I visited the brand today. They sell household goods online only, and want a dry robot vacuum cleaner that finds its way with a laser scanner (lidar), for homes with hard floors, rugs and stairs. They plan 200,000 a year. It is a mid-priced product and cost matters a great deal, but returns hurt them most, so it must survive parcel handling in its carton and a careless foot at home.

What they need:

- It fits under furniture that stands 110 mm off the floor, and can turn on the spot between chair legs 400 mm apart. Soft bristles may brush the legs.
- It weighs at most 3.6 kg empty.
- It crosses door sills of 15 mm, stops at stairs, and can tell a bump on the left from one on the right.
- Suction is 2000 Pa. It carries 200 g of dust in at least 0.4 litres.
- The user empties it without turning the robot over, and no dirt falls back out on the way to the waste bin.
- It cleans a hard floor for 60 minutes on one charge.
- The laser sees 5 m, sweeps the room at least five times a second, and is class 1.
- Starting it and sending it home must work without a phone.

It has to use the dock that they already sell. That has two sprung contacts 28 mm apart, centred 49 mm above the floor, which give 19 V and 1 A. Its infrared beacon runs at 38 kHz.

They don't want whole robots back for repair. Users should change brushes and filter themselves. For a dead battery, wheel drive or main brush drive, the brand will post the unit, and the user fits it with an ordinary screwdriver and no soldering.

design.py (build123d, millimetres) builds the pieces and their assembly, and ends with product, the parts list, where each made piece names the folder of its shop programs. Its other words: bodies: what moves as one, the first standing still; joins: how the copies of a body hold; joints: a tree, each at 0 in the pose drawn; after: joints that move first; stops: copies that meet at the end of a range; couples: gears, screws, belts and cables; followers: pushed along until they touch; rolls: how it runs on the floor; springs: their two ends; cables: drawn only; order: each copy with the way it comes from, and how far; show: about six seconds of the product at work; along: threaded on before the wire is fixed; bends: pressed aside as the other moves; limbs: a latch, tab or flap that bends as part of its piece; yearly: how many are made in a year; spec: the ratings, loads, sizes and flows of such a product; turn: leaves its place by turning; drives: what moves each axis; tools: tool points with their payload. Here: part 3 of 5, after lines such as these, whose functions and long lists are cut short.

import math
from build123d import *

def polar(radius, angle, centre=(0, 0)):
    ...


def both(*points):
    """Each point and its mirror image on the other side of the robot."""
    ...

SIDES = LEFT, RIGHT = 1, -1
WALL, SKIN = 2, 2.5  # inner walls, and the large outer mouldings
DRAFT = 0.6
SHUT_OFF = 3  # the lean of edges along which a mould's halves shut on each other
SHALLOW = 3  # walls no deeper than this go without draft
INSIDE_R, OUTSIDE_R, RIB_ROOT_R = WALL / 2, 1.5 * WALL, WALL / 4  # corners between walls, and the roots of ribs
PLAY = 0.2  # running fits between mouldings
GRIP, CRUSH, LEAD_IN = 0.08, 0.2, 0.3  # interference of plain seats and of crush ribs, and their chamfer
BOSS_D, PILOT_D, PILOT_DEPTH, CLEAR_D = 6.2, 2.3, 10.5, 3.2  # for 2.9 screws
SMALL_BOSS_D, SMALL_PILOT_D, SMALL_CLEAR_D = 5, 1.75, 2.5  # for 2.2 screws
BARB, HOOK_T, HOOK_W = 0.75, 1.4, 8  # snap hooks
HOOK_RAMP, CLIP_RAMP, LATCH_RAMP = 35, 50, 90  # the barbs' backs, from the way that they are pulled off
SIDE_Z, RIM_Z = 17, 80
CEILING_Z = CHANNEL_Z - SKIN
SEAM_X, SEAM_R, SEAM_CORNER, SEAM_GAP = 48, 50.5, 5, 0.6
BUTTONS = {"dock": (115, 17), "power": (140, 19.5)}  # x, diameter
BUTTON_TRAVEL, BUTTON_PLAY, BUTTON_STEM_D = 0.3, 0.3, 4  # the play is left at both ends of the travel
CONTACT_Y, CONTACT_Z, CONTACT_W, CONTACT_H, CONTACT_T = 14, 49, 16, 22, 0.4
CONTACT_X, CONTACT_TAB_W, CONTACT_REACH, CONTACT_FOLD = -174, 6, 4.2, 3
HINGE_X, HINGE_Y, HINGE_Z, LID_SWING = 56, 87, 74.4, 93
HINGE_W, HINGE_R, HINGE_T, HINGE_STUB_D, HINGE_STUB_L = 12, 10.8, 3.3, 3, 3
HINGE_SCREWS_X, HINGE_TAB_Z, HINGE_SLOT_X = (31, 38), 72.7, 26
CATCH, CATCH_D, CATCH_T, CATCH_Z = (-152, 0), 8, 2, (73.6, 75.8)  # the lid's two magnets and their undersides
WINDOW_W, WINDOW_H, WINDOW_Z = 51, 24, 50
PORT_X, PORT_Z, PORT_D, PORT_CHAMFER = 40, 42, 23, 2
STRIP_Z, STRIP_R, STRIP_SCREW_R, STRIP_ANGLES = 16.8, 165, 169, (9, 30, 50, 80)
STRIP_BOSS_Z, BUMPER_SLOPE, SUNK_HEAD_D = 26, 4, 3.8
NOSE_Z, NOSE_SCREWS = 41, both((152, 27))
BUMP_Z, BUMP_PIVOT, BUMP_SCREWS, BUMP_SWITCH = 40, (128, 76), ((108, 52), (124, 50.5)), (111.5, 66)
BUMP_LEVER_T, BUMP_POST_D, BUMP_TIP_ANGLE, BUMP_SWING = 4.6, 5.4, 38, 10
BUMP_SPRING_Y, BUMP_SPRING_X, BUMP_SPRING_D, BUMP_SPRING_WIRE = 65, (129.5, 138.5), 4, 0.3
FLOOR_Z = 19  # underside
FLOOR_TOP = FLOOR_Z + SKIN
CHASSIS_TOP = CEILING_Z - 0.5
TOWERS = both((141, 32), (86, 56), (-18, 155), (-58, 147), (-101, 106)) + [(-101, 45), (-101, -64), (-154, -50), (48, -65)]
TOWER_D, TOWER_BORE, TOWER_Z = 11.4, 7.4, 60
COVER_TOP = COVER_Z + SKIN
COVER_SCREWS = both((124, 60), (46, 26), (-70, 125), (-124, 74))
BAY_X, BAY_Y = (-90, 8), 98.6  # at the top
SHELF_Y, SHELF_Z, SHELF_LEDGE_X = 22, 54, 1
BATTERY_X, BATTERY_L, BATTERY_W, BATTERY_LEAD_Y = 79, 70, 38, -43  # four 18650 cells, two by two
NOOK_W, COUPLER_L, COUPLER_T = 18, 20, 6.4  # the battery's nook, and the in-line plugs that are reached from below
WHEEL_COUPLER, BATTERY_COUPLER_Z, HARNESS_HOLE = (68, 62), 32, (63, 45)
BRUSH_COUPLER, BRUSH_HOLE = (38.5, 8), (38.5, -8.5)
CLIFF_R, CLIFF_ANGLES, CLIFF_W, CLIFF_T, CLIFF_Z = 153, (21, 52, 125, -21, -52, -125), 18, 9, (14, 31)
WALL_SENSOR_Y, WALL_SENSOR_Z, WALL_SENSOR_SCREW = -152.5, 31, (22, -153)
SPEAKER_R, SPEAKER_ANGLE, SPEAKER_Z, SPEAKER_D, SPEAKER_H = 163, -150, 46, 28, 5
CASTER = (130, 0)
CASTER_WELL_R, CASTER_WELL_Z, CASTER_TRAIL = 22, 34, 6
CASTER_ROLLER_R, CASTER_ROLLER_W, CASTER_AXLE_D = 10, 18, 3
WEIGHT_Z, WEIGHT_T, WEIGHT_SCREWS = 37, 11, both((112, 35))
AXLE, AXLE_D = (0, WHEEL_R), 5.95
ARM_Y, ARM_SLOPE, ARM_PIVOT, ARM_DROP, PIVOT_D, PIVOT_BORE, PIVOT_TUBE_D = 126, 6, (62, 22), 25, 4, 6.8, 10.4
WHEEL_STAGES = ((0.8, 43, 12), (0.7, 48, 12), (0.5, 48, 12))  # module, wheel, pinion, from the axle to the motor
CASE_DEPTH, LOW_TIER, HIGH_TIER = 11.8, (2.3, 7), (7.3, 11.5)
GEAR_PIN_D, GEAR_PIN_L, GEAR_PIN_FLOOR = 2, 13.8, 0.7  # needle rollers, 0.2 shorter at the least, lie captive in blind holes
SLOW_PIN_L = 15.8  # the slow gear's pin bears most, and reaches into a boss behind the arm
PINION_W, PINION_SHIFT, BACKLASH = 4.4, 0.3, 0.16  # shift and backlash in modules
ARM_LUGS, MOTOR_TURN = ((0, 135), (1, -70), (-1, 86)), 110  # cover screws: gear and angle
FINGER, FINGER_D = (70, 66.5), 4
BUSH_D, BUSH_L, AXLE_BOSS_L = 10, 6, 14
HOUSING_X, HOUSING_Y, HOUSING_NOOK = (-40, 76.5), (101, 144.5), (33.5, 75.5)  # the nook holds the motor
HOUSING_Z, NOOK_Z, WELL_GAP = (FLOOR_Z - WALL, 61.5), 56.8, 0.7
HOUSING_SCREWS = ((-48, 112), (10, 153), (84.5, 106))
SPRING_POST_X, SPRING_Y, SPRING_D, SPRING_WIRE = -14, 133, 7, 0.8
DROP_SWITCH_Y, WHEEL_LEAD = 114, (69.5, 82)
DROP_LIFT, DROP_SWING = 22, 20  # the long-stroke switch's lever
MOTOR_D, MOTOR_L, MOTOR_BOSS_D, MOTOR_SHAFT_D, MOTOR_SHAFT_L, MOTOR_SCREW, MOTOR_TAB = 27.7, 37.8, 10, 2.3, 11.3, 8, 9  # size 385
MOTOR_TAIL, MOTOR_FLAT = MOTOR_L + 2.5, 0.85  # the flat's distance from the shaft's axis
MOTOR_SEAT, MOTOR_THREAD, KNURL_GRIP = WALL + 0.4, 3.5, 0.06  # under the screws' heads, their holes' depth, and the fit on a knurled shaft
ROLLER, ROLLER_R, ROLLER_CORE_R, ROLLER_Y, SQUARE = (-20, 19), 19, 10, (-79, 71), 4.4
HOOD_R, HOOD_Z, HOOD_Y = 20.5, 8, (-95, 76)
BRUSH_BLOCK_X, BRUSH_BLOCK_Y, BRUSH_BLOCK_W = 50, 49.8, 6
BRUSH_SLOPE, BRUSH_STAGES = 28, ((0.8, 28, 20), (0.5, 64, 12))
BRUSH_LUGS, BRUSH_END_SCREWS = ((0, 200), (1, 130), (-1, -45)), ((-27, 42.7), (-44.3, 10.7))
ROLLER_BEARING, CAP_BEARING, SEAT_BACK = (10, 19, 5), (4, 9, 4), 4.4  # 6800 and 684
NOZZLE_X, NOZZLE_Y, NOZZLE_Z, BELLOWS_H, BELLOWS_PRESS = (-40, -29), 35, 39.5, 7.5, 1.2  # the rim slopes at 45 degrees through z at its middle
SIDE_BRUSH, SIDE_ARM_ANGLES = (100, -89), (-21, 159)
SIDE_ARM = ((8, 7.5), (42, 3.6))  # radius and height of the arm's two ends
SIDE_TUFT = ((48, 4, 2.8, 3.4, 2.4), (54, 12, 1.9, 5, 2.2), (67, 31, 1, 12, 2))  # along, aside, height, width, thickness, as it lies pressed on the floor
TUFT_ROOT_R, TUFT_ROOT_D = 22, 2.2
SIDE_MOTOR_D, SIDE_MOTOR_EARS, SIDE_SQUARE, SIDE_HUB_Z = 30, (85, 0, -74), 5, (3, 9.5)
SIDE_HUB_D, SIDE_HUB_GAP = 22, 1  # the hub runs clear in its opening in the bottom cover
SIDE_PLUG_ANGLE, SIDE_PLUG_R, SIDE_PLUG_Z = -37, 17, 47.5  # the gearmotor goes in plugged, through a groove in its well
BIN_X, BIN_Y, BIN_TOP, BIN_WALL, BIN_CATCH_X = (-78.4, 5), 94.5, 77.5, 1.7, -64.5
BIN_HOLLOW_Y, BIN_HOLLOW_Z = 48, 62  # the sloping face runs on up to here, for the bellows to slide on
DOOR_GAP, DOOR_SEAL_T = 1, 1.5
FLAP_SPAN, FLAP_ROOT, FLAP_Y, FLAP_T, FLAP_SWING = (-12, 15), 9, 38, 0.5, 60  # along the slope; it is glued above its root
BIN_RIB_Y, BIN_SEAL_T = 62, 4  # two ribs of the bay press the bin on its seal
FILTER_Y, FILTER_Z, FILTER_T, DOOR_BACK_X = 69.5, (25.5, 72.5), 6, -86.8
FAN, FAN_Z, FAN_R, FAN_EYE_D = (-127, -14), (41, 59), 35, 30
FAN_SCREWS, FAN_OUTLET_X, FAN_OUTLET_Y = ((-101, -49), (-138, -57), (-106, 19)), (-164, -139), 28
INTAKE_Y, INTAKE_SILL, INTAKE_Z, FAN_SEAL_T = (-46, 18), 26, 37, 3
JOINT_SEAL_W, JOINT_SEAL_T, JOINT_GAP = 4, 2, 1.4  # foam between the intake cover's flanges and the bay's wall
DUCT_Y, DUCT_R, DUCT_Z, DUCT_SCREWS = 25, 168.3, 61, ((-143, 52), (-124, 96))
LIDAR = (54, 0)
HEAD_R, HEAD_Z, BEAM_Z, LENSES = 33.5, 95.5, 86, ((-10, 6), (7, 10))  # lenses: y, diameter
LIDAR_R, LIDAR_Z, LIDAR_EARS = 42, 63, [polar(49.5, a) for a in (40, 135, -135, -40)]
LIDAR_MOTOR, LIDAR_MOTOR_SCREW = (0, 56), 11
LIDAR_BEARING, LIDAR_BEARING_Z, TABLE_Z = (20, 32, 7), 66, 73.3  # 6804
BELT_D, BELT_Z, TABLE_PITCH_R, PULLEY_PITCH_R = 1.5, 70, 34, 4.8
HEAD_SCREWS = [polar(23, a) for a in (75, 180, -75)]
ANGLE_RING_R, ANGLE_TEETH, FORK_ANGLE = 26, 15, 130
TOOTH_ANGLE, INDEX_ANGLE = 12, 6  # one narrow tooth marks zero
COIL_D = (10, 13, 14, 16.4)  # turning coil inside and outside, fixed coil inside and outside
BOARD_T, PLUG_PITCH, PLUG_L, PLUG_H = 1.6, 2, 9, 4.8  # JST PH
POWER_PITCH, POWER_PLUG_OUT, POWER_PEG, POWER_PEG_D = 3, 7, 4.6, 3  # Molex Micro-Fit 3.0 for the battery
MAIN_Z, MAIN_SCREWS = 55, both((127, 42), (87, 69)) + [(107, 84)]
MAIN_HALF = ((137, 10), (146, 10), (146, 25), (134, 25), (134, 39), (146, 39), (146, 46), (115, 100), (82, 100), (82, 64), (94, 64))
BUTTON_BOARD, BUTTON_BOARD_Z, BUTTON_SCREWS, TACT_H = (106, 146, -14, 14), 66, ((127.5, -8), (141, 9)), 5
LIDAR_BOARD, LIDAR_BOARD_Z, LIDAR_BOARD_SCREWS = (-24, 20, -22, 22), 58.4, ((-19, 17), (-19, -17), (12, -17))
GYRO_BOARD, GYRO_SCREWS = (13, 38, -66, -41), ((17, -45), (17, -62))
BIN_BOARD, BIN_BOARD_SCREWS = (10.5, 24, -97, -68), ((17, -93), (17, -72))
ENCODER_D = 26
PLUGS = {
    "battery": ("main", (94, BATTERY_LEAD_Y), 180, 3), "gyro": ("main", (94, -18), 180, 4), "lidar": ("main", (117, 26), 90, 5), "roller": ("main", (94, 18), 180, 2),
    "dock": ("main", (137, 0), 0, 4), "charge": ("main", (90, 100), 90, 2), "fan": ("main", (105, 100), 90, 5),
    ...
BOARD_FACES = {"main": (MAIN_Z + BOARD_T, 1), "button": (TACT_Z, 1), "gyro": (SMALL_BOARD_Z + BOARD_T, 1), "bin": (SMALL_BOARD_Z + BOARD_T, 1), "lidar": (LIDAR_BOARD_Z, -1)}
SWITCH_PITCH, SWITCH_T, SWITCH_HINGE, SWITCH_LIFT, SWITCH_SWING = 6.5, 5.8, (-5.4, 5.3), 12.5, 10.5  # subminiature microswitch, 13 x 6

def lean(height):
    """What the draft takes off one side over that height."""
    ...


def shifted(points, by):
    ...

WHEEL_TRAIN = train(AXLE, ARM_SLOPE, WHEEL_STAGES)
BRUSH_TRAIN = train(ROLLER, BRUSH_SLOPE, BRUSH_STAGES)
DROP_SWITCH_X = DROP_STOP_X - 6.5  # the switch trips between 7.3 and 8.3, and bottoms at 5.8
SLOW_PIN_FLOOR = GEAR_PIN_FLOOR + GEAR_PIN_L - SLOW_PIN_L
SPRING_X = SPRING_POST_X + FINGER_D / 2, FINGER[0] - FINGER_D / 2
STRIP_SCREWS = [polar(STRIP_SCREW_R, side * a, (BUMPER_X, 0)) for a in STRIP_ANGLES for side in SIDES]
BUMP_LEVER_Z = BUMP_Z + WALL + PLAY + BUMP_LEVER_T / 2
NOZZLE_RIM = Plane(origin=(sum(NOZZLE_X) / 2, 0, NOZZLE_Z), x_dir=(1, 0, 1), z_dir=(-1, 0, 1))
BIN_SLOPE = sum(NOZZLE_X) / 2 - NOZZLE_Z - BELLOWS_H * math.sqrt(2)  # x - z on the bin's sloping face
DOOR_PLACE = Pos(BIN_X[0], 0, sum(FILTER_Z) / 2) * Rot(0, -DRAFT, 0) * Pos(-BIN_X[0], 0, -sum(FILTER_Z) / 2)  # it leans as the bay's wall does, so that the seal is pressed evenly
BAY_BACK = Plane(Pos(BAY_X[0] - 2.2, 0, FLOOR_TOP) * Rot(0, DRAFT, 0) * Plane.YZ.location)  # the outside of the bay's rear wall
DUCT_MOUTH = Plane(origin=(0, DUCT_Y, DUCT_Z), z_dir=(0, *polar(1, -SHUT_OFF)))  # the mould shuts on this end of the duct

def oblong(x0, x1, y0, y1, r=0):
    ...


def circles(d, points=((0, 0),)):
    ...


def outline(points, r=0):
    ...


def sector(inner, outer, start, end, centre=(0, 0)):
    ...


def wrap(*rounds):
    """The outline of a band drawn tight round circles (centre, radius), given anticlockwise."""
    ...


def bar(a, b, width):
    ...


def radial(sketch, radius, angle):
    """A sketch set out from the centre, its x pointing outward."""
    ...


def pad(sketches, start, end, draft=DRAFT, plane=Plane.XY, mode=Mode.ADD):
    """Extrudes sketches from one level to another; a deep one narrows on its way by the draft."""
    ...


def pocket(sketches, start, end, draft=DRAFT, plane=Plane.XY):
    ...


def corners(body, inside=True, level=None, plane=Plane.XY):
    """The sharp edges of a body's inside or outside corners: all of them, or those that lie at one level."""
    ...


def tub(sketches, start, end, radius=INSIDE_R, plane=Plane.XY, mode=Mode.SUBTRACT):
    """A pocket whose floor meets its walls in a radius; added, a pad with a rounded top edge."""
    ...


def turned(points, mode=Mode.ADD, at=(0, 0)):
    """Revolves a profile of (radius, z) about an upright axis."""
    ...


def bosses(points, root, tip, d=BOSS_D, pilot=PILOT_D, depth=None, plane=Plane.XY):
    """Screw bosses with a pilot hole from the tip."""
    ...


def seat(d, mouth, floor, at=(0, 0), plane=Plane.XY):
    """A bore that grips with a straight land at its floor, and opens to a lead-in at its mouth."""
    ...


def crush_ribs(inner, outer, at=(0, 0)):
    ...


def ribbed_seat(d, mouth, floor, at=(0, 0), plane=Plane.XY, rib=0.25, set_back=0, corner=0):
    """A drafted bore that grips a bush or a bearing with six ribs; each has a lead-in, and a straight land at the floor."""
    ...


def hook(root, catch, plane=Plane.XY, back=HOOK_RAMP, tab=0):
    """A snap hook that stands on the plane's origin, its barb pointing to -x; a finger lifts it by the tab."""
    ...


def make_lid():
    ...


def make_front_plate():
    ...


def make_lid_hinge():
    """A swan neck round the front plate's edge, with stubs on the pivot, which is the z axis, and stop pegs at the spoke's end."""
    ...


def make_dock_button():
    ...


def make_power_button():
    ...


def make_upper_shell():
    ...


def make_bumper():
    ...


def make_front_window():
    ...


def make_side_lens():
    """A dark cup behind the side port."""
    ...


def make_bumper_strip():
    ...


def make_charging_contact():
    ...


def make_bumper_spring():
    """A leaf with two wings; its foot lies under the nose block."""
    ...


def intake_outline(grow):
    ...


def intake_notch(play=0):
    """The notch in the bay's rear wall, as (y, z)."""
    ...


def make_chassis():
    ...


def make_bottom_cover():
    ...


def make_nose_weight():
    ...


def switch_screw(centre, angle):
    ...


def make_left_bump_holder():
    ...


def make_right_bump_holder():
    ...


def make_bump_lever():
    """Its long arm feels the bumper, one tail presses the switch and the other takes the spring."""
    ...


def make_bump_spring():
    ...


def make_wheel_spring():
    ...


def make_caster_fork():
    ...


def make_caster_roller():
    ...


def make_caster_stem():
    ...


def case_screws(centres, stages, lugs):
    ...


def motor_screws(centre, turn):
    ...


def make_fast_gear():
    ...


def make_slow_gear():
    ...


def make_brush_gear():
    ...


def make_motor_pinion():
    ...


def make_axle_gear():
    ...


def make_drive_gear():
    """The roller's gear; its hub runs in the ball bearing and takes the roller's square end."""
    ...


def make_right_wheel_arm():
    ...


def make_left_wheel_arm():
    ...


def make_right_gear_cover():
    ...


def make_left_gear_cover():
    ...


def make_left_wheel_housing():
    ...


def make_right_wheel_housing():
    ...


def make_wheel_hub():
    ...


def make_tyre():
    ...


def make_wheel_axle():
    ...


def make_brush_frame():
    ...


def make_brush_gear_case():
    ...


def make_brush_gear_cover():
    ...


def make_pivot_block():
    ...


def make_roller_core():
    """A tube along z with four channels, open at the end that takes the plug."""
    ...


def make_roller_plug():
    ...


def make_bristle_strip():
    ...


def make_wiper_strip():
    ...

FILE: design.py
# Side brush

def side_arm_plane(along, angle=0):
    """Square to an arm of the side brush, at that radius."""
    (r0, z0), (r1, z1) = SIDE_ARM
    return Plane((*polar(along, angle), z0 + (z1 - z0) * (along - r0) / (r1 - r0)), (*polar(1, angle + 90), 0), (*polar(r1 - r0, angle), z1 - z0))


def make_side_brush():
    low, top = SIDE_HUB_Z
    with BuildPart() as brush:
        turned([(0, low), (8, low), (SIDE_HUB_D / 2, top - 3), (SIDE_HUB_D / 2, top), (0, top)])
        for angle in (0, 180):
            pad(circles(3.8), 0, SIDE_ARM[1][0] - SIDE_ARM[0][0], 0, side_arm_plane(SIDE_ARM[0][0], angle))
            pocket(circles(TUFT_ROOT_D), 0, SIDE_ARM[1][0] - TUFT_ROOT_R + 3, 0, side_arm_plane(TUFT_ROOT_R, angle))
        half = SIDE_SQUARE / 2
        pocket([oblong(-half, half, -half, half), circles(17) - circles(11)], top, top - SHALLOW)
        pocket(circles(5), low, low + 1.9)
        pocket(circles(SMALL_CLEAR_D), low + 1.9, top - SHALLOW)
    return brush.part


def make_bristle_tuft():
    ends = [side_arm_plane(r) * circles(TUFT_ROOT_D) for r in (TUFT_ROOT_R, SIDE_ARM[1][0] + 1)]
    path = [(SIDE_ARM[1][0], 0), *[row[:2] for row in SIDE_TUFT]]
    with BuildPart() as tuft:
        loft(ends)
        sections = [ends[1]]
        for (x0, y0), (x, y, z, width, thickness) in zip(path, SIDE_TUFT):
            with BuildSketch(Plane((x, y, z), (y0 - y, x - x0, 0), (x - x0, y - y0, 0)), mode=Mode.PRIVATE) as section:
                Ellipse(width / 2, thickness / 2)
            sections.append(section.sketch)
        loft(sections)
    return tuft.part


# Bin and air path

def bin_section(grow=0):
    return oblong(-BIN_Y - grow, BIN_Y + grow, FLOOR_TOP - grow, BIN_TOP + grow, 4 + grow)

def bin_body(inset):
    """The bin's outside, or with an inset the room in it: it steps up over the brush hood."""
    slope, front = BIN_SLOPE - inset * math.sqrt(2), BIN_X[1] - inset
    knee = SHELF_Z + inset - lean(SHELF_LEDGE_X - slope - SHELF_Z)
    with BuildPart(mode=Mode.PRIVATE) as step:
        pad(outline([(slope, 0), (20, 0), (20, knee + lean(20 - slope - knee)), (slope, knee - lean(knee))]), -BAY_Y, BAY_Y, 0, Plane.XZ)
        pad(oblong(-BIN_HOLLOW_Y - inset, BIN_HOLLOW_Y + inset, FLOOR_TOP, BIN_HOLLOW_Z + inset, 2 + inset), BIN_X[1], NOZZLE_X[0], plane=Plane.YZ)
        split(bisect_by=NOZZLE_RIM.offset(BELLOWS_H + inset), keep=Keep.BOTTOM)
    with BuildPart() as body:
        pad(bin_section(-inset), BIN_X[0] - 0.5, front, plane=Plane.YZ)
        add(step.part, mode=Mode.SUBTRACT)
        grips = [oblong(side * (14 - inset), side * (34 + inset), BIN_TOP - 8 - inset, BIN_TOP + 10, 3 + inset) for side in SIDES]
        pocket(circles(2 * (SEAM_R + 2.5 + inset), [LIDAR]), RIM_Z, FLOOR_Z, 0)  # it lifts out past the front plate
        pocket(grips, BIN_X[1], BIN_X[1] - 28 - inset, plane=Plane.YZ)
        fillet(corners(body), BIN_WALL / 2 + inset)
        fillet([edge for edge in corners(body, False) if edge.center().X > BIN_X[0]], 1.5 * BIN_WALL - inset)
    return body.part


def bin_inlet():
    z, half = NOZZLE_Z + BELLOWS_H / math.sqrt(2), (NOZZLE_X[1] - NOZZLE_X[0]) / 2
    return oblong(-NOZZLE_Y, NOZZLE_Y, z - half, z + half, 2)


def door_hooks():
    return [Plane((0, side * (BIN_Y + 1), sum(FILTER_Z) / 2), (0, side, 0), (1, 0, 0)) for side in SIDES]


def bin_mouth():
    return Plane(DOOR_PLACE * Plane.YZ.offset(BIN_X[0] + DOOR_GAP).location)


def make_dust_bin():
    with BuildPart() as box:
        add(bin_body(0))
        for plane in door_hooks():
            pad(oblong(-2, 0.05, -HOOK_W / 2 - 1, HOOK_W / 2 + 1), BIN_X[0] - 0.5, BIN_CATCH_X, plane=plane)
        split(bisect_by=bin_mouth())
        add(bin_body(BIN_WALL), mode=Mode.SUBTRACT)
        pocket(bin_inlet(), BIN_SLOPE + NOZZLE_Z - 6, BIN_SLOPE + NOZZLE_Z + 13, plane=Plane.YZ)
    return box.part


def filter_outline(grow):
    return oblong(-FILTER_Y - grow, FILTER_Y + grow, FILTER_Z[0] - grow, FILTER_Z[1] + grow, 2 + max(grow, 0))


def make_bin_door():
    x, back, mid = BIN_X[0], BIN_X[0] - WALL, sum(FILTER_Z) / 2
    with BuildPart() as door:
        pad([bin_section(), oblong(-BIN_Y - 3, BIN_Y + 3, mid - 7, mid + 7, 1)], back, x, plane=Plane.YZ)
        pad(filter_outline(WALL), back, DOOR_BACK_X, plane=Plane.YZ)
        fillet(corners(door, level=back, plane=Plane.YZ), INSIDE_R)
        tub(filter_outline(0), DOOR_BACK_X, back, RIB_ROOT_R, Plane.YZ)
        pad(bin_section(-BIN_WALL - 0.1), x, x + SHALLOW, plane=Plane.YZ)  # lip inside the bin
        tub(bin_section(-BIN_WALL - 1.4), x + SHALLOW, x, RIB_ROOT_R, Plane.YZ)
        third = (2 * FILTER_Y - 4) / 3
        pocket([oblong(k * third - third / 2 + 1, k * third + third / 2 - 1, FILTER_Z[0] + 3, FILTER_Z[1] - 3, 2) for k in (-1, 0, 1)], back, x, plane=Plane.YZ)
        for plane in door_hooks():
            hook(x, BIN_CATCH_X + 0.05, plane, LATCH_RAMP, 7)
    return door.part


def make_door_seal():
    with BuildPart() as seal:
        pad(bin_section(-0.1) - bin_section(-BIN_WALL), BIN_X[0], BIN_X[0] + DOOR_SEAL_T, plane=Plane.YZ)
    return seal.part


def make_inlet_flap():
    """It lies on the inlet inside the bin; the air lifts it, and it falls shut when the fan stops."""
    with BuildPart() as flap:
        pad(oblong(*FLAP_SPAN, -FLAP_Y, FLAP_Y, 2), 0, FLAP_T)
    return flap.part


def make_mesh():
    with BuildPart() as mesh:
        pad(filter_outline(-RIB_ROOT_R - 0.1), BIN_X[0] - WALL, DOOR_BACK_X + FILTER_T, plane=Plane.YZ)
    return mesh.part


def make_filter_frame():
    with BuildPart() as frame:
        pad(filter_outline(GRIP / 2), DOOR_BACK_X, DOOR_BACK_X + FILTER_T, plane=Plane.YZ)
        pocket(oblong(-FILTER_Y + 3, FILTER_Y - 3, FILTER_Z[0] + 3, FILTER_Z[1] - 3), DOOR_BACK_X, DOOR_BACK_X + FILTER_T, 0, Plane.YZ)
    return frame.part


def make_filter_paper():
    pleats, reach = 24, FILTER_Y - 3
    zigzag = [(DOOR_BACK_X + 0.4 + (FILTER_T - 1.6) * (k % 2), reach * (k / pleats - 1)) for k in range(2 * pleats + 1)]
    with BuildPart() as paper:
        pad(outline(zigzag + shifted(zigzag, (0.8, 0))[::-1]), FILTER_Z[0] + 3, FILTER_Z[1] - 3, 0)
    return paper.part


def make_bin_seal():
    with BuildPart() as seal:
        pad(filter_outline(WALL) - filter_outline(-3), 0, BIN_SEAL_T, 0)
    return seal.part


def make_fan_seal():
    with BuildPart() as seal:
        pad(circles(FAN_EYE_D + 12) - circles(FAN_EYE_D), 0, FAN_SEAL_T)
    return seal.part


def joint_seal_places():
    """Behind the bay's rear wall, on each side of its notch."""
    out = JOINT_SEAL_W / 2 + 1
    return [BAY_BACK.location * Pos(y - way * out, INTAKE_Z - FLOOR_TOP, -JOINT_GAP) for y, way in zip(INTAKE_Y, SIDES)]


def make_joint_seal():
    with BuildPart() as seal:
        pad(oblong(-JOINT_SEAL_W / 2, JOINT_SEAL_W / 2, 0, CHASSIS_TOP - INTAKE_Z), 0, JOINT_SEAL_T)
    return seal.part


def make_intake_cover():
    """It roofs the chamber under the fan; its tongue fills the notch in the bay's wall, and two flanges press foam on the wall's back."""
    (y0, y1), wide = INTAKE_Y, JOINT_SEAL_W + 1.5
    face, back = BAY_X[0] + lean(CHASSIS_TOP - INTAKE_Z), BAY_BACK.origin.X + lean(INTAKE_Z - FLOOR_TOP)
    with BuildPart() as cover:
        with BuildSketch(Plane.XY.offset(INTAKE_Z)):
            add([intake_outline(WALL), *[bar(p, FAN, 9) for p in FAN_SCREWS]])
            add(oblong(back - JOINT_GAP - 0.5, 0, -BAY_Y, BAY_Y), mode=Mode.SUBTRACT)
            add(oblong(back - 2 * WALL, back + 0.5, y0 + 0.3, y1 - 0.3))
            add([circles(FAN_EYE_D, [FAN]), circles(CLEAR_D, FAN_SCREWS)], mode=Mode.SUBTRACT)
        extrude(amount=WALL)
        with BuildPart():
            pad(oblong(back - 0.3, face, -BAY_Y, BAY_Y), INTAKE_Z, CHASSIS_TOP)
            pad([oblong(back - JOINT_GAP - 0.5, back + 0.9, y - way * 2, y + way * 3) for y, way in zip(INTAKE_Y, SIDES)], INTAKE_Z, CHASSIS_TOP)
            pad(intake_notch(0.1), back - 2 * WALL, face + 1, 0, Plane.YZ, Mode.INTERSECT)
        with BuildPart():
            pad([oblong(back - JOINT_GAP - 2.4, face, y - way * wide, y + way * 2.5) for y, way in zip(INTAKE_Y, SIDES)], INTAKE_Z, CHASSIS_TOP)
            split(bisect_by=BAY_BACK.offset(-JOINT_GAP), keep=Keep.BOTTOM)
    return cover.part


def duct_outline(inset):
    x, start = FAN_OUTLET_X[1] + 2.8 - inset, DUCT_Y - 10
    with BuildSketch() as plan:
        add(outline([(-DUCT_R - 5, start), (x, start), (x, DUCT_Y + inset / 3), (-114 - inset, 62 + inset / 3), (-114 - inset, 140), (-DUCT_R - 5, 140)]))
        Circle(DUCT_R - inset, mode=Mode.INTERSECT)
        fillet(plan.vertices(), 3.5 - inset)
    return plan.sketch


def duct_openings():
    """The way in round the fan's outlet, and the way out to the grille: outline, height and draft."""
    inlet = oblong(FAN_OUTLET_X[0] - 0.3, FAN_OUTLET_X[1], DUCT_Y - 4, DUCT_Y + 5)
    return [(inlet, FAN_Z[1] + PLAY, DRAFT), (radial(oblong(-8, 4, -32, 32), DUCT_R, 150.5), DUCT_Z - INSIDE_R - 0.5, SHUT_OFF)]


def make_exhaust_duct():
    with BuildPart() as duct:
        tub(duct_outline(0), FLOOR_TOP, DUCT_Z + WALL, WALL, mode=Mode.ADD)
        tub(duct_outline(WALL), FLOOR_TOP, DUCT_Z)
        pad(oblong(FAN_OUTLET_X[0] - 1, FAN_OUTLET_X[1] + 1, DUCT_Y - 1, DUCT_Y + WALL), DUCT_Z, FAN_Z[1] + PLAY)  # lintel
        for sketch, ceiling, draft in duct_openings():
            pocket(sketch, FLOOR_TOP, ceiling, draft)
        split(bisect_by=DUCT_MOUTH)
        pocket(circles(CLEAR_D, DUCT_SCREWS), DUCT_Z, DUCT_Z + WALL)
    return duct.part


# Lidar

def lidar_outline(inset):
    return wrap(((0, 0), LIDAR_R - inset), (LIDAR_MOTOR, 19 - inset))


def coil_pins(radius):
    return [(0, radius), (0, -radius)]


def make_lidar_base():
    top, (bore, _, width) = LIDAR_Z + WALL, LIDAR_BEARING
    motor_screws = shifted([(LIDAR_MOTOR_SCREW, 0), (-LIDAR_MOTOR_SCREW, 0)], LIDAR_MOTOR)
    with BuildPart() as base:
        pad(lidar_outline(0), LIDAR_Z, CEILING_Z)
        pad([bar((0, 0), p, 8) for p in LIDAR_EARS], LIDAR_Z, top)
        tub(lidar_outline(WALL), CEILING_Z, top)
        pad(circles(bore + 3), top, LIDAR_BEARING_Z)
        pad(circles(SMALL_BOSS_D, LIDAR_BOARD_SCREWS), LIDAR_Z, LIDAR_BOARD_Z + BOARD_T)
        fillet(corners(base).filter_by(GeomType.CIRCLE).filter_by(lambda edge: edge.is_closed), RIB_ROOT_R)
        pad(circles(bore - 0.4), LIDAR_BEARING_Z, LIDAR_BEARING_Z + width - 0.3)
        fillet(corners(base, level=LIDAR_BEARING_Z), 0.2)  # within the bearing's chamfer
        pad(crush_ribs(bore / 2 - 0.6, bore / 2 + CRUSH / 2), LIDAR_BEARING_Z, LIDAR_BEARING_Z + width - 1.5, 0)
        pocket(circles(COIL_D[3] + 0.2), LIDAR_BEARING_Z + width, top)
        spans = [(360 * k / ANGLE_TEETH, TOOTH_ANGLE if k else INDEX_ANGLE) for k in range(ANGLE_TEETH)]
        pad([sector(ANGLE_RING_R - 0.6, ANGLE_RING_R + 0.6, start, start + width) for start, width in spans], top, top + SHALLOW)
        pocket(circles(SMALL_PILOT_D, LIDAR_BOARD_SCREWS), LIDAR_BOARD_Z + BOARD_T, top)
        pad(circles(5, motor_screws), top, LIDAR_Z + MOTOR_SEAT)
        holes = [circles(6), circles(1.4, coil_pins(sum(COIL_D[2:]) / 4 - 0.3)), circles(6.3, [LIDAR_MOTOR]), circles(CLEAR_D, LIDAR_EARS)]
        pocket(holes, top, LIDAR_Z)
        pocket(circles(2.8, motor_screws), LIDAR_Z + MOTOR_SEAT, LIDAR_Z)
    return base.part


def belt_groove(pitch_r, reach):
    """A vee groove for the round belt, as (radius, z), out to that radius."""
    floor, flare = pitch_r - BELT_D / 2, math.tan(math.radians(30))
    half = BELT_D / 2 * math.tan(math.radians(30))
    return [(floor, BELT_Z - half), (reach, BELT_Z - half - (reach - floor) * flare), (reach, BELT_Z + half + (reach - floor) * flare), (floor, BELT_Z + half)]


def fork_outline(grow):
    return radial(oblong(-3 - grow, 3 + grow, -2 - grow, 2 + grow), ANGLE_RING_R, FORK_ANGLE)


def make_turntable():
    _, outside, width = LIDAR_BEARING
    rim = TABLE_PITCH_R + 0.8
    with BuildPart() as table:
        pad(circles(2 * rim), TABLE_Z, TABLE_Z + WALL)
        turned([(rim, TABLE_Z), (rim, BELT_Z + 2), (rim, BELT_Z - 2.4), (rim - 2.9, BELT_Z - 2.4), (rim - 3, TABLE_Z)])
        turned(belt_groove(TABLE_PITCH_R, rim + 0.2), Mode.SUBTRACT)
        fillet(corners(table).filter_by_position(Axis.Z, BELT_Z - BELT_D, BELT_Z + BELT_D), BELT_D / 3)
        pad(circles(outside + 4), TABLE_Z, LIDAR_BEARING_Z)
        fillet(corners(table, level=TABLE_Z), INSIDE_R)
        ribbed_seat(outside - CRUSH, LIDAR_BEARING_Z, LIDAR_BEARING_Z + width, rib=0.35, set_back=1.6, corner=0.25)
        pocket(circles(outside - 3), LIDAR_BEARING_Z + width, TABLE_Z)
        pad(circles(COIL_D[0] - 0.05), TABLE_Z, LIDAR_BEARING_Z + 1)
        pocket(circles(6), LIDAR_BEARING_Z + 1, TABLE_Z + WALL)
        pocket([circles(SMALL_CLEAR_D, HEAD_SCREWS), circles(1.4, coil_pins(sum(COIL_D[:2]) / 4)), fork_outline(0.3)], TABLE_Z, TABLE_Z + WALL)
    return table.part


def make_lidar_pulley():
    with BuildPart() as pulley:
        pad(circles(2 * PULLEY_PITCH_R + 1.6), BELT_Z - 2.4, BELT_Z + 2.4, 0)
        turned(belt_groove(PULLEY_PITCH_R, PULLEY_PITCH_R + 1), Mode.SUBTRACT)
        seat(2 - KNURL_GRIP, BELT_Z - 2.4, BELT_Z + 2.4)
    return pulley.part


def lens_holes(grow):
    return [circles(d + grow, [(y, BEAM_Z)]) for y, d in LENSES]


def make_lidar_hood():
    low = TABLE_Z + WALL
    with BuildPart() as hood:
        pad(circles(2 * HEAD_R), low, HEAD_Z)
        fillet(hood.edges().group_by(Axis.Z)[-1], 2)
        pocket(circles(2 * HEAD_R - 3.2), low, HEAD_Z - 1.6)
        bosses(HEAD_SCREWS, HEAD_Z - 1.6, low + BOARD_T, SMALL_BOSS_D - 0.6, SMALL_PILOT_D, 7.5)
        fillet(corners(hood, level=HEAD_Z - 1.6), 0.8)
        pocket(lens_holes(1), HEAD_R + 1, HEAD_R - 8, plane=Plane.YZ)
    return hood.part


# Circuit boards, bare

def board(sketch, holes, d):
    with BuildPart() as laminate:
        pad(sketch, 0, BOARD_T)
        pocket(circles(d, holes), 0, BOARD_T)
    return laminate.part


def main_board_outline():
    return outline([*MAIN_HALF, *[(x, -y) for x, y in MAIN_HALF[::-1]]], 1.5)


def make_main_board():
    _, mouth, angle, _ = PLUGS["battery"]
    return board(main_board_outline() - circles(POWER_PEG_D, [polar(-POWER_PEG, angle, mouth)]), MAIN_SCREWS, CLEAR_D)


def make_button_board():
    return board(oblong(*BUTTON_BOARD, 2), BUTTON_SCREWS, SMALL_CLEAR_D)


def make_gyro_board():
    return board(oblong(*GYRO_BOARD, 1.5), GYRO_SCREWS, SMALL_CLEAR_D)


def make_bin_board():
    return board(oblong(*BIN_BOARD, 1.5), BIN_BOARD_SCREWS, SMALL_CLEAR_D)


def make_lidar_board():
    """Drawn with its parts' side up; it hangs the other way."""
    return board(oblong(*LIDAR_BOARD, 2), [(x, -y) for x, y in LIDAR_BOARD_SCREWS], SMALL_CLEAR_D)


def make_encoder_board():
    return board(circles(ENCODER_D), [(0, 0), (MOTOR_TAB, 0), (-MOTOR_TAB, 0)], 3)


# Bought parts

def pan_screw(d, length, head_d, head_h, point):
    with BuildPart() as screw:
        turned([(0, -length), (0.1 * d if point else 0.38 * d, -length), (d / 2, -length + (0.8 * d if point else 0.3)), (d / 2, 0), (head_d / 2, 0), (head_d / 2, head_h), (0, head_h)])
        fillet(screw.edges().group_by(Axis.Z)[-1], 0.45 * head_h)
        arm, thin = 0.26 * head_d, 0.06 * head_d
        pocket([oblong(-arm, arm, -thin, thin), oblong(-thin, thin, -arm, arm)], head_h, 0.45 * head_h)
    return screw.part


def make_screw(length=9.5):
    return pan_screw(2.9, length, 5.5, 2.4, True)


def make_small_screw(length=6.5):
    return pan_screw(2.2, length, 4.2, 1.8, True)


def make_sunk_screw():
    """ISO 7050, ST2.2 x 6.5; the origin lies in the head's face."""
    r = SUNK_HEAD_D / 2
    with BuildPart() as screw:
        turned([(0, -6.5), (0.2, -6.5), (1.1, -4.7), (1.1, 0.9 - r), (r, -0.2), (r, 0), (0, 0)])
        pocket([oblong(-0.9, 0.9, -0.22, 0.22), oblong(-0.22, 0.22, -0.9, 0.9)], 0, -0.9)
    return screw.part


def make_motor_screw():
    return pan_screw(2.5, 5, 5, 2.1, False)


def make_switch_screw():
    return pan_screw(1.8, 10, 3.4, 1.49, True)


def ring(bore, outside, width, edge=0):
    with BuildPart() as part:
        pad(circles(outside) - circles(bore) if bore else circles(outside), 0, width, 0)
        if edge:
            chamfer(part.edges().filter_by(GeomType.CIRCLE), edge)
    return part.part


def make_pin(d, length):
    return ring(0, d, length, d / 10)


def make_inner_ring(bore, outside, width):
    return ring(bore, bore + 0.32 * (outside - bore), width)


def make_outer_ring(bore, outside, width):
    return ring(bore + 0.32 * (outside - bore) + 0.2, outside, width)


def make_motor():
    with BuildPart() as motor:
        pad(circles(MOTOR_D), 0, 5.5 - MOTOR_L, 0)
        fillet(motor.edges().group_by(Axis.Z)[-1], 0.9)
        pad(circles(MOTOR_D - 1), 5.5 - MOTOR_L, -MOTOR_L, 0)
        pad(circles(MOTOR_BOSS_D), WALL, -MOTOR_TAIL, 0)
        pad([oblong(x - 0.2, x + 0.2, -1.4, 1.4) for x in (MOTOR_TAB, -MOTOR_TAB)], -MOTOR_L, -MOTOR_L - 5, 0)
        pocket(circles(MOTOR_SHAFT_D + 0.06), WALL, -MOTOR_TAIL, 0)
        pocket(circles(2.5, motor_screws((0, 0), 0)), 0, -MOTOR_THREAD, 0)
    return motor.part


def make_motor_shaft():
    with BuildPart() as shaft:
        pad(circles(MOTOR_SHAFT_D), MOTOR_SHAFT_L, -MOTOR_TAIL - 6.5, 0)
        chamfer(shaft.edges().filter_by(GeomType.CIRCLE), 0.2)
        pocket(oblong(MOTOR_FLAT, MOTOR_SHAFT_D, -2, 2), MOTOR_SHAFT_L, LOW_TIER[0] + 0.1 + PINION_W - SHALLOW, 0)
    return shaft.part


def make_lidar_motor():
    with BuildPart() as motor:
        pad(circles(32), 0, -17.5, 0)
        fillet(motor.edges().filter_by(GeomType.CIRCLE), 1)
        pad(circles(6.2), 1.7, -18.5, 0)
        pocket(circles(2.06), 1.7, -10, 0)
        pocket(circles(2.5, [(LIDAR_MOTOR_SCREW, 0), (-LIDAR_MOTOR_SCREW, 0)]), 0, -MOTOR_THREAD, 0)
    return motor.part


def make_lidar_motor_shaft():
    with BuildPart() as shaft:
        pad(circles(2), 9.8, -9.9, 0)
    return shaft.part


def make_belt():
    with BuildPart() as belt:
        path = (Pos(0, 0, BELT_Z) * wrap(((0, 0), TABLE_PITCH_R), (LIDAR_MOTOR, PULLEY_PITCH_R))).wire()
        with BuildSketch(Plane(path @ 0, z_dir=path % 0)):
            Circle(BELT_D / 2)
        sweep(path=path)
    return belt.part


def make_fixed_coil():
    with BuildPart() as winding:
        pad(circles(COIL_D[3]) - circles(COIL_D[2]), LIDAR_Z + WALL, TABLE_Z - 1, 0)
        pad(circles(0.6, coil_pins(sum(COIL_D[2:]) / 4 - 0.2)), LIDAR_Z + WALL, LIDAR_BOARD_Z + BOARD_T, 0)
    return winding.part


def make_turning_coil():
    with BuildPart() as winding:
        pad(circles(COIL_D[1]) - circles(COIL_D[0]), LIDAR_BEARING_Z + 1, TABLE_Z, 0)
        pad(circles(0.6, coil_pins(sum(COIL_D[:2]) / 4)), TABLE_Z, TABLE_Z + WALL)
    return winding.part


def make_ranging_head():
    """Laser and line sensor on their board, with the light fork that counts the ring's teeth."""
    low = TABLE_Z + WALL
    with BuildPart() as head:
        pad(circles(2 * HEAD_R - 5) - circles(SMALL_CLEAR_D, HEAD_SCREWS), low, low + BOARD_T)
        pad(outline([(-14, -6), (2, -18), (20, -18), (20, 16), (2, 16), (-14, 10)], 2), low + BOARD_T, HEAD_Z - 3, 0)
        pad(lens_holes(1), 20, HEAD_R - 6, 0, Plane.YZ)
        pocket(lens_holes(-1.5), HEAD_R - 6, HEAD_R - 8, plane=Plane.YZ)
        pad(fork_outline(0), low, LIDAR_Z + WALL + 1, 0)
        pocket(radial(oblong(-1.2, 1.1, -3, 3), ANGLE_RING_R, FORK_ANGLE), LIDAR_Z, LIDAR_Z + WALL + 4, 0)
    return head.part


def scroll_outline(inset):
    x0, x1 = (x - FAN[0] for x in FAN_OUTLET_X)
    return circles(2 * (FAN_R - inset), [(-2, -2)]) + oblong(x0 + inset, x1 - inset, -2, FAN_OUTLET_Y - FAN[1])


def make_fan_scroll():
    (low, top), ears = FAN_Z, shifted(FAN_SCREWS, (-FAN[0], -FAN[1]))
    with BuildPart() as scroll:
        pad(scroll_outline(0), low, top, 0)
        pad([bar((0, 0), p, 8) for p in ears], low, low + 1.5)
        pad(circles(8, ears), INTAKE_Z + WALL, low + 1.5, 0)
        pad(circles(46), top, top + SHALLOW)
        pad(circles(5, [polar(17, a) for a in (30, 150, 270)]), top + SHALLOW, top + 6)
        pocket(scroll_outline(1.5), low + 1.5, top - 1.5, 0)
        pocket(circles(FAN_EYE_D), low, low + 1.5)
        pocket(circles(3.06), top - 1.5, top + 2, 0)
        pocket(circles(CLEAR_D, ears), INTAKE_Z, low + 1.5, 0)
    return scroll.part


def make_fan_driver():
    z = FAN_Z[1] + 6
    with BuildPart() as driver:
        pad(outline([polar(22, a) for a in (20, 70, 110, 160, 230, 270, 310)], 2), z, z + 1.2)
        pad([circles(8), oblong(-6, 6, 13, 20)], z + 1.2, z + 4.2)  # bearing cap and socket
    return driver.part


def make_impeller():
    low, top = FAN_Z[0] + 2.5, FAN_Z[1] - 4
    with BuildPart() as impeller:
        pad(circles(56) - circles(FAN_EYE_D), low, low + 1)
        pad(circles(56), top - 1, top)
        pad([radial(sector(20, 21, -8, 52, (-6, -6)), 0, 40 * k) for k in range(9)], low + 1, top - 1, 0)
        pad(circles(3), top, FAN_Z[1] + 1.9, 0)
    return impeller.part


def make_side_gearmotor():
    ears = [polar(SIDE_MOTOR_D / 2 + 5, a) for a in SIDE_MOTOR_EARS]
    with BuildPart() as unit:
        pad(circles(SIDE_MOTOR_D), COVER_TOP + 2, 31, 0)
        pad([bar((0, 0), p, 7.5) for p in ears], FLOOR_Z - WALL, FLOOR_Z)
        pad(circles(24.4), 31, 50, 0)
        pad(circles(8), 50, 51.5)
        pad(radial(oblong(11, SIDE_PLUG_R, -3, 3), 0, SIDE_PLUG_ANGLE), SIDE_PLUG_Z - 2.5, SIDE_PLUG_Z + 2.5, 0)  # socket and plug
        pocket(circles(8.1), COVER_TOP + 2, 22, 0)
        pocket(circles(CLEAR_D, ears), FLOOR_Z - WALL, FLOOR_Z)
    return unit.part


def make_side_output():
    top, half = SIDE_HUB_Z[1], SIDE_SQUARE / 2
    with BuildPart() as shaft:
        pad(circles(8), top, 21.9, 0)
        pad(oblong(-half, half, -half, half), top, top - SHALLOW)
        pocket(circles(SMALL_PILOT_D), top - SHALLOW, top + 4, 0)
    return shaft.part


def make_battery():
    half = BATTERY_W / 2
    with BuildPart() as pack:
        pad(oblong(-half, half, 0, BATTERY_W, half / 2), -BATTERY_L / 2, BATTERY_L / 2, 0, Plane.XZ)
    return pack.part


def make_cliff_sensor():
    """Emitter and receiver behind two panes, with a divider between them."""
    with BuildPart() as sensor:
        body = oblong(-CLIFF_T / 2 - 0.02, CLIFF_T / 2 + 0.02, -CLIFF_W / 2 - 0.02, CLIFF_W / 2 + 0.02, 2)
        pad(body, FLOOR_Z, CLIFF_Z[1])
        pad(body, FLOOR_Z, CLIFF_Z[0])
        pocket([oblong(-3, 3, side * 0.6, side * 7.5, 1) for side in SIDES], CLIFF_Z[0], CLIFF_Z[0] + 0.6)
    return sensor.part


def make_wall_sensor():
    y = WALL_SENSOR_Y
    with BuildPart() as sensor:
        pad(oblong(PORT_X - 13, PORT_X + 11, y - 4, y + 4.5, 1.5), WALL_SENSOR_Z, PORT_Z + 10, 0)
        pad(bar(WALL_SENSOR_SCREW, (PORT_X - 10, y), 7) - circles(CLEAR_D, [WALL_SENSOR_SCREW]), WALL_SENSOR_Z, WALL_SENSOR_Z + WALL)
        pocket(circles(6, [(PORT_X - 5, PORT_Z), (PORT_X + 3, PORT_Z)]), -y + 4, -y + 2, plane=Plane.XZ)
    return sensor.part


def make_dock_receiver():
    with BuildPart() as block:
        pad(oblong(149, 170, -22, 22, 2) & circles(330), NOSE_Z, NOSE_Z + 22, 0)
        pad(bar(*NOSE_SCREWS, 7) - circles(CLEAR_D, NOSE_SCREWS), NOSE_Z, NOSE_Z + WALL)
        pocket(circles(7, [(y, WINDOW_Z) for y in (-11, 11)]), 166, 163, plane=Plane.YZ)
    return block.part


def make_speaker():
    r = SPEAKER_D / 2
    with BuildPart() as speaker:
        turned([(0, -1.2), (4.8, -2), (r - 2, -0.6), (r - 2, 0), (r, 0), (r, -1.1), (r - 2.3, -1.1), (r - 2.6, -3.1), (6.75, -3.1), (6.75, -SPEAKER_H), (0, -SPEAKER_H)])
        pad(oblong(-2.5, 2.5, 7.2, 10.6), -3.1, -3.7)  # terminals
    return speaker.part


def make_antenna():
    with BuildPart() as foil:
        pad(oblong(-12, 12, -5, 5, 1), 0, 0.3)
    return foil.part


def make_plug(poles, upright=False):
    """A JST PH socket with its keyed plug in it; the lead leaves along x, or upward."""
    half = PLUG_PITCH * (poles + 1) / 2
    with BuildPart() as plug:
        if upright:
            pad(oblong(-2.25, 2.25, -half, half), 0, 6, 0)
            pad(oblong(-1.6, 1.6, -half + 0.6, half - 0.6), 6, 8)
        else:
            pad(oblong(2 - PLUG_L, 0, -half, half), 0, PLUG_H, 0)
            pad(oblong(0, 2, -half + 0.6, half - 0.6), 0.8, PLUG_H - 0.8, 0)
    return plug.part


def make_battery_plug():
    """A Molex Micro-Fit 3.0 header of three poles with its latched plug in it; the leads leave along x."""
    with BuildPart() as plug:
        pad(oblong(-9.9, 0, -6.3, 6.3), 0, 4.4, 0)
        pad(oblong(0, POWER_PLUG_OUT, -4.9, 4.9), 0.2, PLUG_H - 0.2, 0)
        pad(oblong(-4, POWER_PLUG_OUT - 2, -1.7, 1.7), 4.4, 6.4)  # latch
    return plug.part


def make_coupler(poles, pitch=PLUG_PITCH):
    """An in-line plug in its socket; it lies on z = 0, and the leads leave along y."""
    half = pitch * (poles - 1) / 2 + 2
    with BuildPart() as coupler:
        pad(oblong(-half, half, -COUPLER_L / 2, COUPLER_L / 4), 0, COUPLER_T, 0)
        pad(oblong(0.6 - half, half - 0.6, COUPLER_L / 4, COUPLER_L / 2), 0.8, COUPLER_T - 0.8, 0)
    return coupler.part


def make_tab_sleeve():
    """A flag receptacle for a motor's tab of 2.8 x 0.4."""
    with BuildPart() as sleeve:
        pad(oblong(-1.2, 1.2, -2.2, 2.2, 0.6), -MOTOR_L - 0.5, -MOTOR_L - 6.5, 0)
        pocket(oblong(-0.18, 0.18, -1.4, 1.4), -MOTOR_L, -MOTOR_L - 5.5, 0)
    return sleeve.part


def make_switch_case():
    with BuildPart() as case:
        pad(oblong(-6.4, 6.4, -1.5, 5, 0.4), 0, SWITCH_T, 0)
        pad([oblong(x - 0.25, x + 0.25, -5, -1.5) for x in (-5.08, 0, 5.08)], SWITCH_T / 2 - 0.6, SWITCH_T / 2 + 0.6)
        pocket(circles(2, [(side * SWITCH_PITCH / 2, 0) for side in SIDES]), 0, SWITCH_T, 0)
        pocket(circles(1.3, [SWITCH_HINGE]), SWITCH_T / 2 - 1.7, SWITCH_T / 2 + 1.7, 0)
    return case.part


def make_switch_lever(lift=SWITCH_LIFT):
    with BuildPart() as lever:
        pad([circles(1.2, [SWITCH_HINGE]), Pos(*SWITCH_HINGE) * Rot(0, 0, lift) * oblong(0, 10.8, -0.15, 0.15)], SWITCH_T / 2 - 1.6, SWITCH_T / 2 + 1.6, 0)
    return lever.part


def make_tact_body():
    with BuildPart() as body:
        pad(oblong(-3, 3, -3, 3), 0, 3.5, 0)
        pad([oblong(-4.5, 4.5, y - 0.35, y + 0.35) for y in (-2.25, 2.25)], 0, 0.3)
        pocket(circles(3.6), 3.5, 2.7 - BUTTON_TRAVEL)
    return body.part


def make_tact_button():
    with BuildPart() as plunger:
        pad(circles(3.5), 2.7, TACT_H)
    return plunger.part


# Placing

def across(point, y, side=LEFT, turn=0, way=1):
    """A place at (x, z) whose z axis points across the robot, outward on that side (way -1: inward)."""
    x, z = polar(1, turn)
    return Plane((point[0], side * y, point[1]), (x, 0, z), (0, side * way, 0)).location


def from_above(points, z):
    return [Pos(x, y, z) for x, y in points]


def from_below(points, z):
    return [Pos(x, y, z) * Rot(180, 0, 0) for x, y in points]


def on_rim(radius, angle, z, tilt=0):
    """A place on the chassis's rim whose z axis points outward."""
    return Rot(0, 0, angle) * Pos(radius, 0, z) * Rot(0, tilt, 0) * Plane.YZ.location


def in_arms(points, depth, turn=0, way=1):
    """Places in the left and then the right wheel arm."""
    return [across(p, ARM_Y + depth, side, turn, way) for side in SIDES for p in points]


def in_brush_case(point, depth, turn=0):
    return across(point, HOOD_Y[1] + depth, LEFT, turn)


def plug_place(name):
    board_name, (x, y), angle, _ = PLUGS[name]
    z, way = BOARD_FACES[board_name]
    return Pos(x, y, z) * Rot(0, 0, angle or 0) * Rot(90 - 90 * way, 0, 0)


def sockets(poles):
    return [name for name, row in PLUGS.items() if row[3] == poles]


BUMP_SWITCH_PLACES = Pos(*BUMP_SWITCH, BUMP_Z + WALL), Pos(BUMP_SWITCH[0], -BUMP_SWITCH[1], BUMP_Z + WALL + SWITCH_T) * Rot(180, 0, 0)
DROP_SWITCH_PLACES = [Pos(DROP_SWITCH_X, side * DROP_SWITCH_Y, HOUSING_Z[1]) * Rot(0, 0, -90) for side in SIDES]
BUMP_POST_TOP = BUMP_Z + WALL + BUMP_LEVER_T + 2 * PLAY
CASTER_AXLE = CASTER[0] - CASTER_TRAIL, CASTER_ROLLER_R
LIDAR_MOTOR_AT = shifted([LIDAR_MOTOR], LIDAR)[0]
NOOK_WALL_X = BATTERY_X + NOOK_W / 2 - lean(BATTERY_COUPLER_Z - FLOOR_Z)
BRUSH_TABS = [polar(side * MOTOR_TAB, BRUSH_SLOPE + 90, BRUSH_TRAIN[-1]) for side in SIDES]

if __name__ == "__main__":
    screw, fan_screw, lever_screw, small_screw, motor_screw, tiny_screw = make_screw(), make_screw(13), make_screw(16), make_small_screw(), make_motor_screw(), make_switch_screw()

    motor, motor_shaft, motor_pinion, gear_pin = make_motor(), make_motor_shaft(), make_motor_pinion(), make_pin(GEAR_PIN_D, GEAR_PIN_L)
    switch_case, switch_lever, bump_lever = make_switch_case(), make_switch_lever(), make_bump_lever()
    cliff_sensor, charging_contact, lid_hinge, pivot_block = make_cliff_sensor(), make_charging_contact(), make_lid_hinge(), make_pivot_block()
    fast_gear, slow_gear, axle_gear, wheel_axle, wheel_hub, tyre = make_fast_gear(), make_slow_gear(), make_axle_gear(), make_wheel_axle(), make_wheel_hub(), make_tyre()
    bush, pivot_pin, encoder_board, magnet = ring(6, BUSH_D, BUSH_L, 0.3), make_pin(PIVOT_D, 70), make_encoder_board(), ring(MOTOR_SHAFT_D - GRIP / 2, 10, 2.5)
    wheel_spring, bump_spring, washer = make_wheel_spring(), make_bump_spring(), ring(3.2, 7, 0.5)
    bristle_strip, wiper_strip, bristle_tuft = make_bristle_strip(), make_wiper_strip(), make_bristle_tuft()
    two_pole_plug, four_pole_plug, five_pole_plug, six_pole_plug = make_plug(2), make_plug(4), make_plug(5), make_plug(6, True)
    tact_body, tact_button, weight_screw, long_small_screw = make_tact_body(), make_tact_button(), make_screw(19), make_small_screw(9.5)
    sunk_screw, slow_pin, drop_lever, joint_seal = make_sunk_screw(), make_pin(GEAR_PIN_D, SLOW_PIN_L), make_switch_lever(DROP_LIFT), make_joint_seal()
    catch_magnet, wheel_coupler, tab_sleeve = ring(0, CATCH_D, CATCH_T), make_coupler(6), make_tab_sleeve()
    at_lidar, at_fan, at_caster, at_side = Pos(*LIDAR), Pos(*FAN), Pos(*CASTER), Pos(*SIDE_BRUSH)
    assembly = Compound(children=[
        Location() * make_chassis(),  # Chassis-1
        Location() * make_upper_shell(),  # Upper shell-1
        *[place * screw for place in from_below(TOWERS, TOWER_Z - WALL)],  # Shell screw
        Location() * make_bottom_cover(),  # Bottom cover-1
        *[place * screw for place in from_below(COVER_SCREWS, FLOOR_Z - WALL)],  # Cover screw
        Location() * make_front_plate(),  # Front plate-1
        Location() * make_lid(),  # Lid-1
        *[across((HINGE_X, HINGE_Z), -side * HINGE_Y, RIGHT) * lid_hinge for side in SIDES],  # Lid hinge
        *[place * long_small_screw for place in from_below(both(*[(x, HINGE_Y) for x in HINGE_SCREWS_X]), HINGE_TAB_Z - HINGE_T)],  # Hinge screw
        *[Pos(*CATCH, z) * catch_magnet for z in CATCH_Z],  # Catch magnet
        Pos(BUTTONS["dock"][0], 0) * make_dock_button(),  # Dock button-1
        Pos(BUTTONS["power"][0], 0) * make_power_button(),  # Power button-1
        *[Pos(CONTACT_X, side * CONTACT_Y, CONTACT_Z) * charging_contact for side in SIDES],  # Charging contact
        Location() * make_nose_weight(),  # Nose weight-1
        *[place * weight_screw for place in from_above(WEIGHT_SCREWS, WEIGHT_Z + WEIGHT_T)],  # Weight screw

        Location() * make_bumper(),  # Bumper-1
        Location() * make_front_window(),  # Front window-1
        Location() * make_side_lens(),  # Side lens-1
        Location() * make_bumper_strip(),  # Bumper strip-1
        *[place * sunk_screw for place in from_below(STRIP_SCREWS, STRIP_Z + 0.1)],  # Strip screw
        Location() * make_bumper_spring(),  # Bumper leaf spring-1
        Location() * make_dock_receiver(),  # Dock receiver-1
        *[place * screw for place in from_above(NOSE_SCREWS, NOSE_Z + WALL)],  # Nose screw
        Location() * make_left_bump_holder(),  # Left bump holder-1
        Location() * make_right_bump_holder(),  # Right bump holder-1
        *[place * screw for place in from_above(both(*BUMP_SCREWS), BUMP_Z + WALL)],  # Holder screw
        *[Pos(BUMP_PIVOT[0], side * BUMP_PIVOT[1], BUMP_LEVER_Z) * Rot(90 - 90 * side, 0, 0) * bump_lever for side in SIDES],  # Bump lever
        *[place * washer for place in from_above(both(BUMP_PIVOT), BUMP_POST_TOP)],  # Lever washer
        *[place * lever_screw for place in from_above(both(BUMP_PIVOT), BUMP_POST_TOP + 0.5)],  # Lever screw
        *[Pos(BUMP_SPRING_X[0], side * BUMP_SPRING_Y, BUMP_LEVER_Z) * Rot(0, 90, 0) * bump_spring for side in SIDES],  # Lever spring
        *[place * switch_case for place in BUMP_SWITCH_PLACES],  # Bump switch
        *[place * switch_lever for place in BUMP_SWITCH_PLACES],  # Bump switch lever
        *[place * tiny_screw for place in from_above(both(switch_screw(BUMP_SWITCH, 180)), BUMP_Z + WALL + SWITCH_T)],  # Bump switch screw
        *[Rot(0, 0, angle) * Pos(CLIFF_R, 0) * cliff_sensor for angle in CLIFF_ANGLES],  # Cliff sensor
        Location() * make_wall_sensor(),  # Wall sensor-1
        Pos(*WALL_SENSOR_SCREW, WALL_SENSOR_Z + WALL) * screw,  # Sensor screw-1

        Location() * make_left_wheel_housing(),  # Left wheel housing-1
        Location() * make_right_wheel_housing(),  # Right wheel housing-1
        *[place * screw for place in from_below(both(*HOUSING_SCREWS), HOUSING_Z[0])],  # Housing screw
        Location() * make_left_wheel_arm(),  # Left wheel arm-1
        Location() * make_right_wheel_arm(),  # Right wheel arm-1
        Location() * make_left_gear_cover(),  # Left gear cover-1
        Location() * make_right_gear_cover(),  # Right gear cover-1
        *[place * small_screw for place in in_arms(case_screws(WHEEL_TRAIN, WHEEL_STAGES, ARM_LUGS), CASE_DEPTH + WALL)],  # Arm screw
        *[across(ARM_PIVOT, HOUSING_NOOK[1] - 0.5, side) * pivot_pin for side in SIDES],  # Pivot pin
        *[Pos(SPRING_X[0], side * SPRING_Y, FINGER[1]) * Rot(0, 90, 0) * wheel_spring for side in SIDES],  # Wheel spring
        *[place * switch_case for place in DROP_SWITCH_PLACES],  # Drop switch
        *[place * drop_lever for place in DROP_SWITCH_PLACES],  # Drop switch lever
        *[place * tiny_screw for place in from_above(both(switch_screw((DROP_SWITCH_X, DROP_SWITCH_Y), 90)), HOUSING_Z[1] + SWITCH_T)],  # Drop switch screw
        *[Pos(x, y, FLOOR_Z) * Rot(0, 180, 90 - math.copysign(90, y)) * wheel_coupler for x, y in both(WHEEL_COUPLER)],  # Wheel coupler
        *[place * motor for place in in_arms(WHEEL_TRAIN[-1:], 0, MOTOR_TURN)],  # Wheel motor
        *[place * motor_shaft for place in in_arms(WHEEL_TRAIN[-1:], 0, ARM_SLOPE)],  # Wheel motor shaft
        *[place * motor_screw for place in in_arms(motor_screws(WHEEL_TRAIN[-1], MOTOR_TURN), MOTOR_SEAT)],  # Wheel motor screw
        *[place * encoder_board for place in in_arms(WHEEL_TRAIN[-1:], -MOTOR_TAIL, MOTOR_TURN, -1)],  # Encoder board
        *[place * magnet for place in in_arms(WHEEL_TRAIN[-1:], -MOTOR_TAIL - 4, 0, -1)],  # Encoder magnet
        *[place * motor_pinion for place in in_arms(WHEEL_TRAIN[-1:], LOW_TIER[0] + 0.1, ARM_SLOPE)],  # Wheel pinion
        *[place * gear_pin for place in in_arms(WHEEL_TRAIN[2:3], GEAR_PIN_FLOOR)],  # Gear pin
        *[place * slow_pin for place in in_arms(WHEEL_TRAIN[1:2], SLOW_PIN_FLOOR)],  # Slow gear pin
        *[place * fast_gear for place in in_arms(WHEEL_TRAIN[2:3], 0, ARM_SLOPE)],  # Fast gear
        *[place * slow_gear for place in in_arms(WHEEL_TRAIN[1:2], 0, ARM_SLOPE)],  # Slow gear
        *[place * axle_gear for place in in_arms([AXLE], 0, ARM_SLOPE)],  # Axle gear
        *[place * bush for place in in_arms([AXLE], WALL - BUSH_L)],  # Outer bush
        *[place * bush for place in in_arms([AXLE], -AXLE_BOSS_L)],  # Inner bush
        *[place * wheel_axle for place in in_arms([AXLE], 0)],  # Wheel axle
        *[place * wheel_hub for place in in_arms([AXLE], 0)],  # Wheel hub
        *[place * tyre for place in in_arms([AXLE], 0, 0)],  # Tyre
        at_caster * make_caster_fork(),  # Caster fork-1
        at_caster * make_caster_stem(),  # Caster stem-1
        across(CASTER_AXLE, 0) * make_caster_roller(),  # Caster roller-1
        across(CASTER_AXLE, -11) * make_pin(CASTER_AXLE_D, 22),  # Caster axle-1

        Location() * make_brush_frame(),  # Brush frame-1
        *[Pos(0, side * BRUSH_BLOCK_Y) * pivot_block for side in SIDES],  # Pivot block
        *[place * screw for place in from_below(both((BRUSH_BLOCK_X, BRUSH_BLOCK_Y)), FLOOR_Z - WALL)],  # Block screw
        Location() * make_brush_gear_case(),  # Brush gear case-1
        *[in_brush_case(point, WALL) * small_screw for point in BRUSH_END_SCREWS],  # Brush case screw
        Location() * make_brush_gear_cover(),  # Brush gear cover-1
        *[in_brush_case(point, CASE_DEPTH + WALL) * small_screw for point in case_screws(BRUSH_TRAIN, BRUSH_STAGES, BRUSH_LUGS)],  # Brush cover screw
        in_brush_case(BRUSH_TRAIN[-1], 0, BRUSH_SLOPE + 90) * motor,  # Brush motor-1
        in_brush_case(BRUSH_TRAIN[-1], 0, BRUSH_SLOPE) * motor_shaft,  # Brush motor shaft-1
        *[in_brush_case(point, MOTOR_SEAT) * motor_screw for point in motor_screws(BRUSH_TRAIN[-1], BRUSH_SLOPE + 90)],  # Brush motor screw
        *[in_brush_case(point, 0, BRUSH_SLOPE + 90) * tab_sleeve for point in BRUSH_TABS],  # Motor terminal
        Pos(*BRUSH_COUPLER, FLOOR_Z) * Rot(0, 180, 0) * make_coupler(2),  # Brush coupler-1
        in_brush_case(BRUSH_TRAIN[-1], MOTOR_SHAFT_L - PINION_W, BRUSH_SLOPE) * motor_pinion,  # Brush pinion-1
        in_brush_case(BRUSH_TRAIN[1], GEAR_PIN_FLOOR) * gear_pin,  # Brush gear pin-1
        in_brush_case(BRUSH_TRAIN[1], 0, BRUSH_SLOPE) * make_brush_gear(),  # Brush gear-1
        in_brush_case(ROLLER, 0, BRUSH_SLOPE) * make_drive_gear(),  # Drive gear-1
        in_brush_case(ROLLER, WALL - ROLLER_BEARING[2]) * make_inner_ring(*ROLLER_BEARING),  # Drive bearing inner-1
        in_brush_case(ROLLER, WALL - ROLLER_BEARING[2]) * make_outer_ring(*ROLLER_BEARING),  # Drive bearing outer-1
        across(ROLLER, 0, LEFT, BRUSH_SLOPE) * make_roller_core(),  # Roller core-1
        across(ROLLER, 0) * make_roller_plug(),  # Roller plug-1
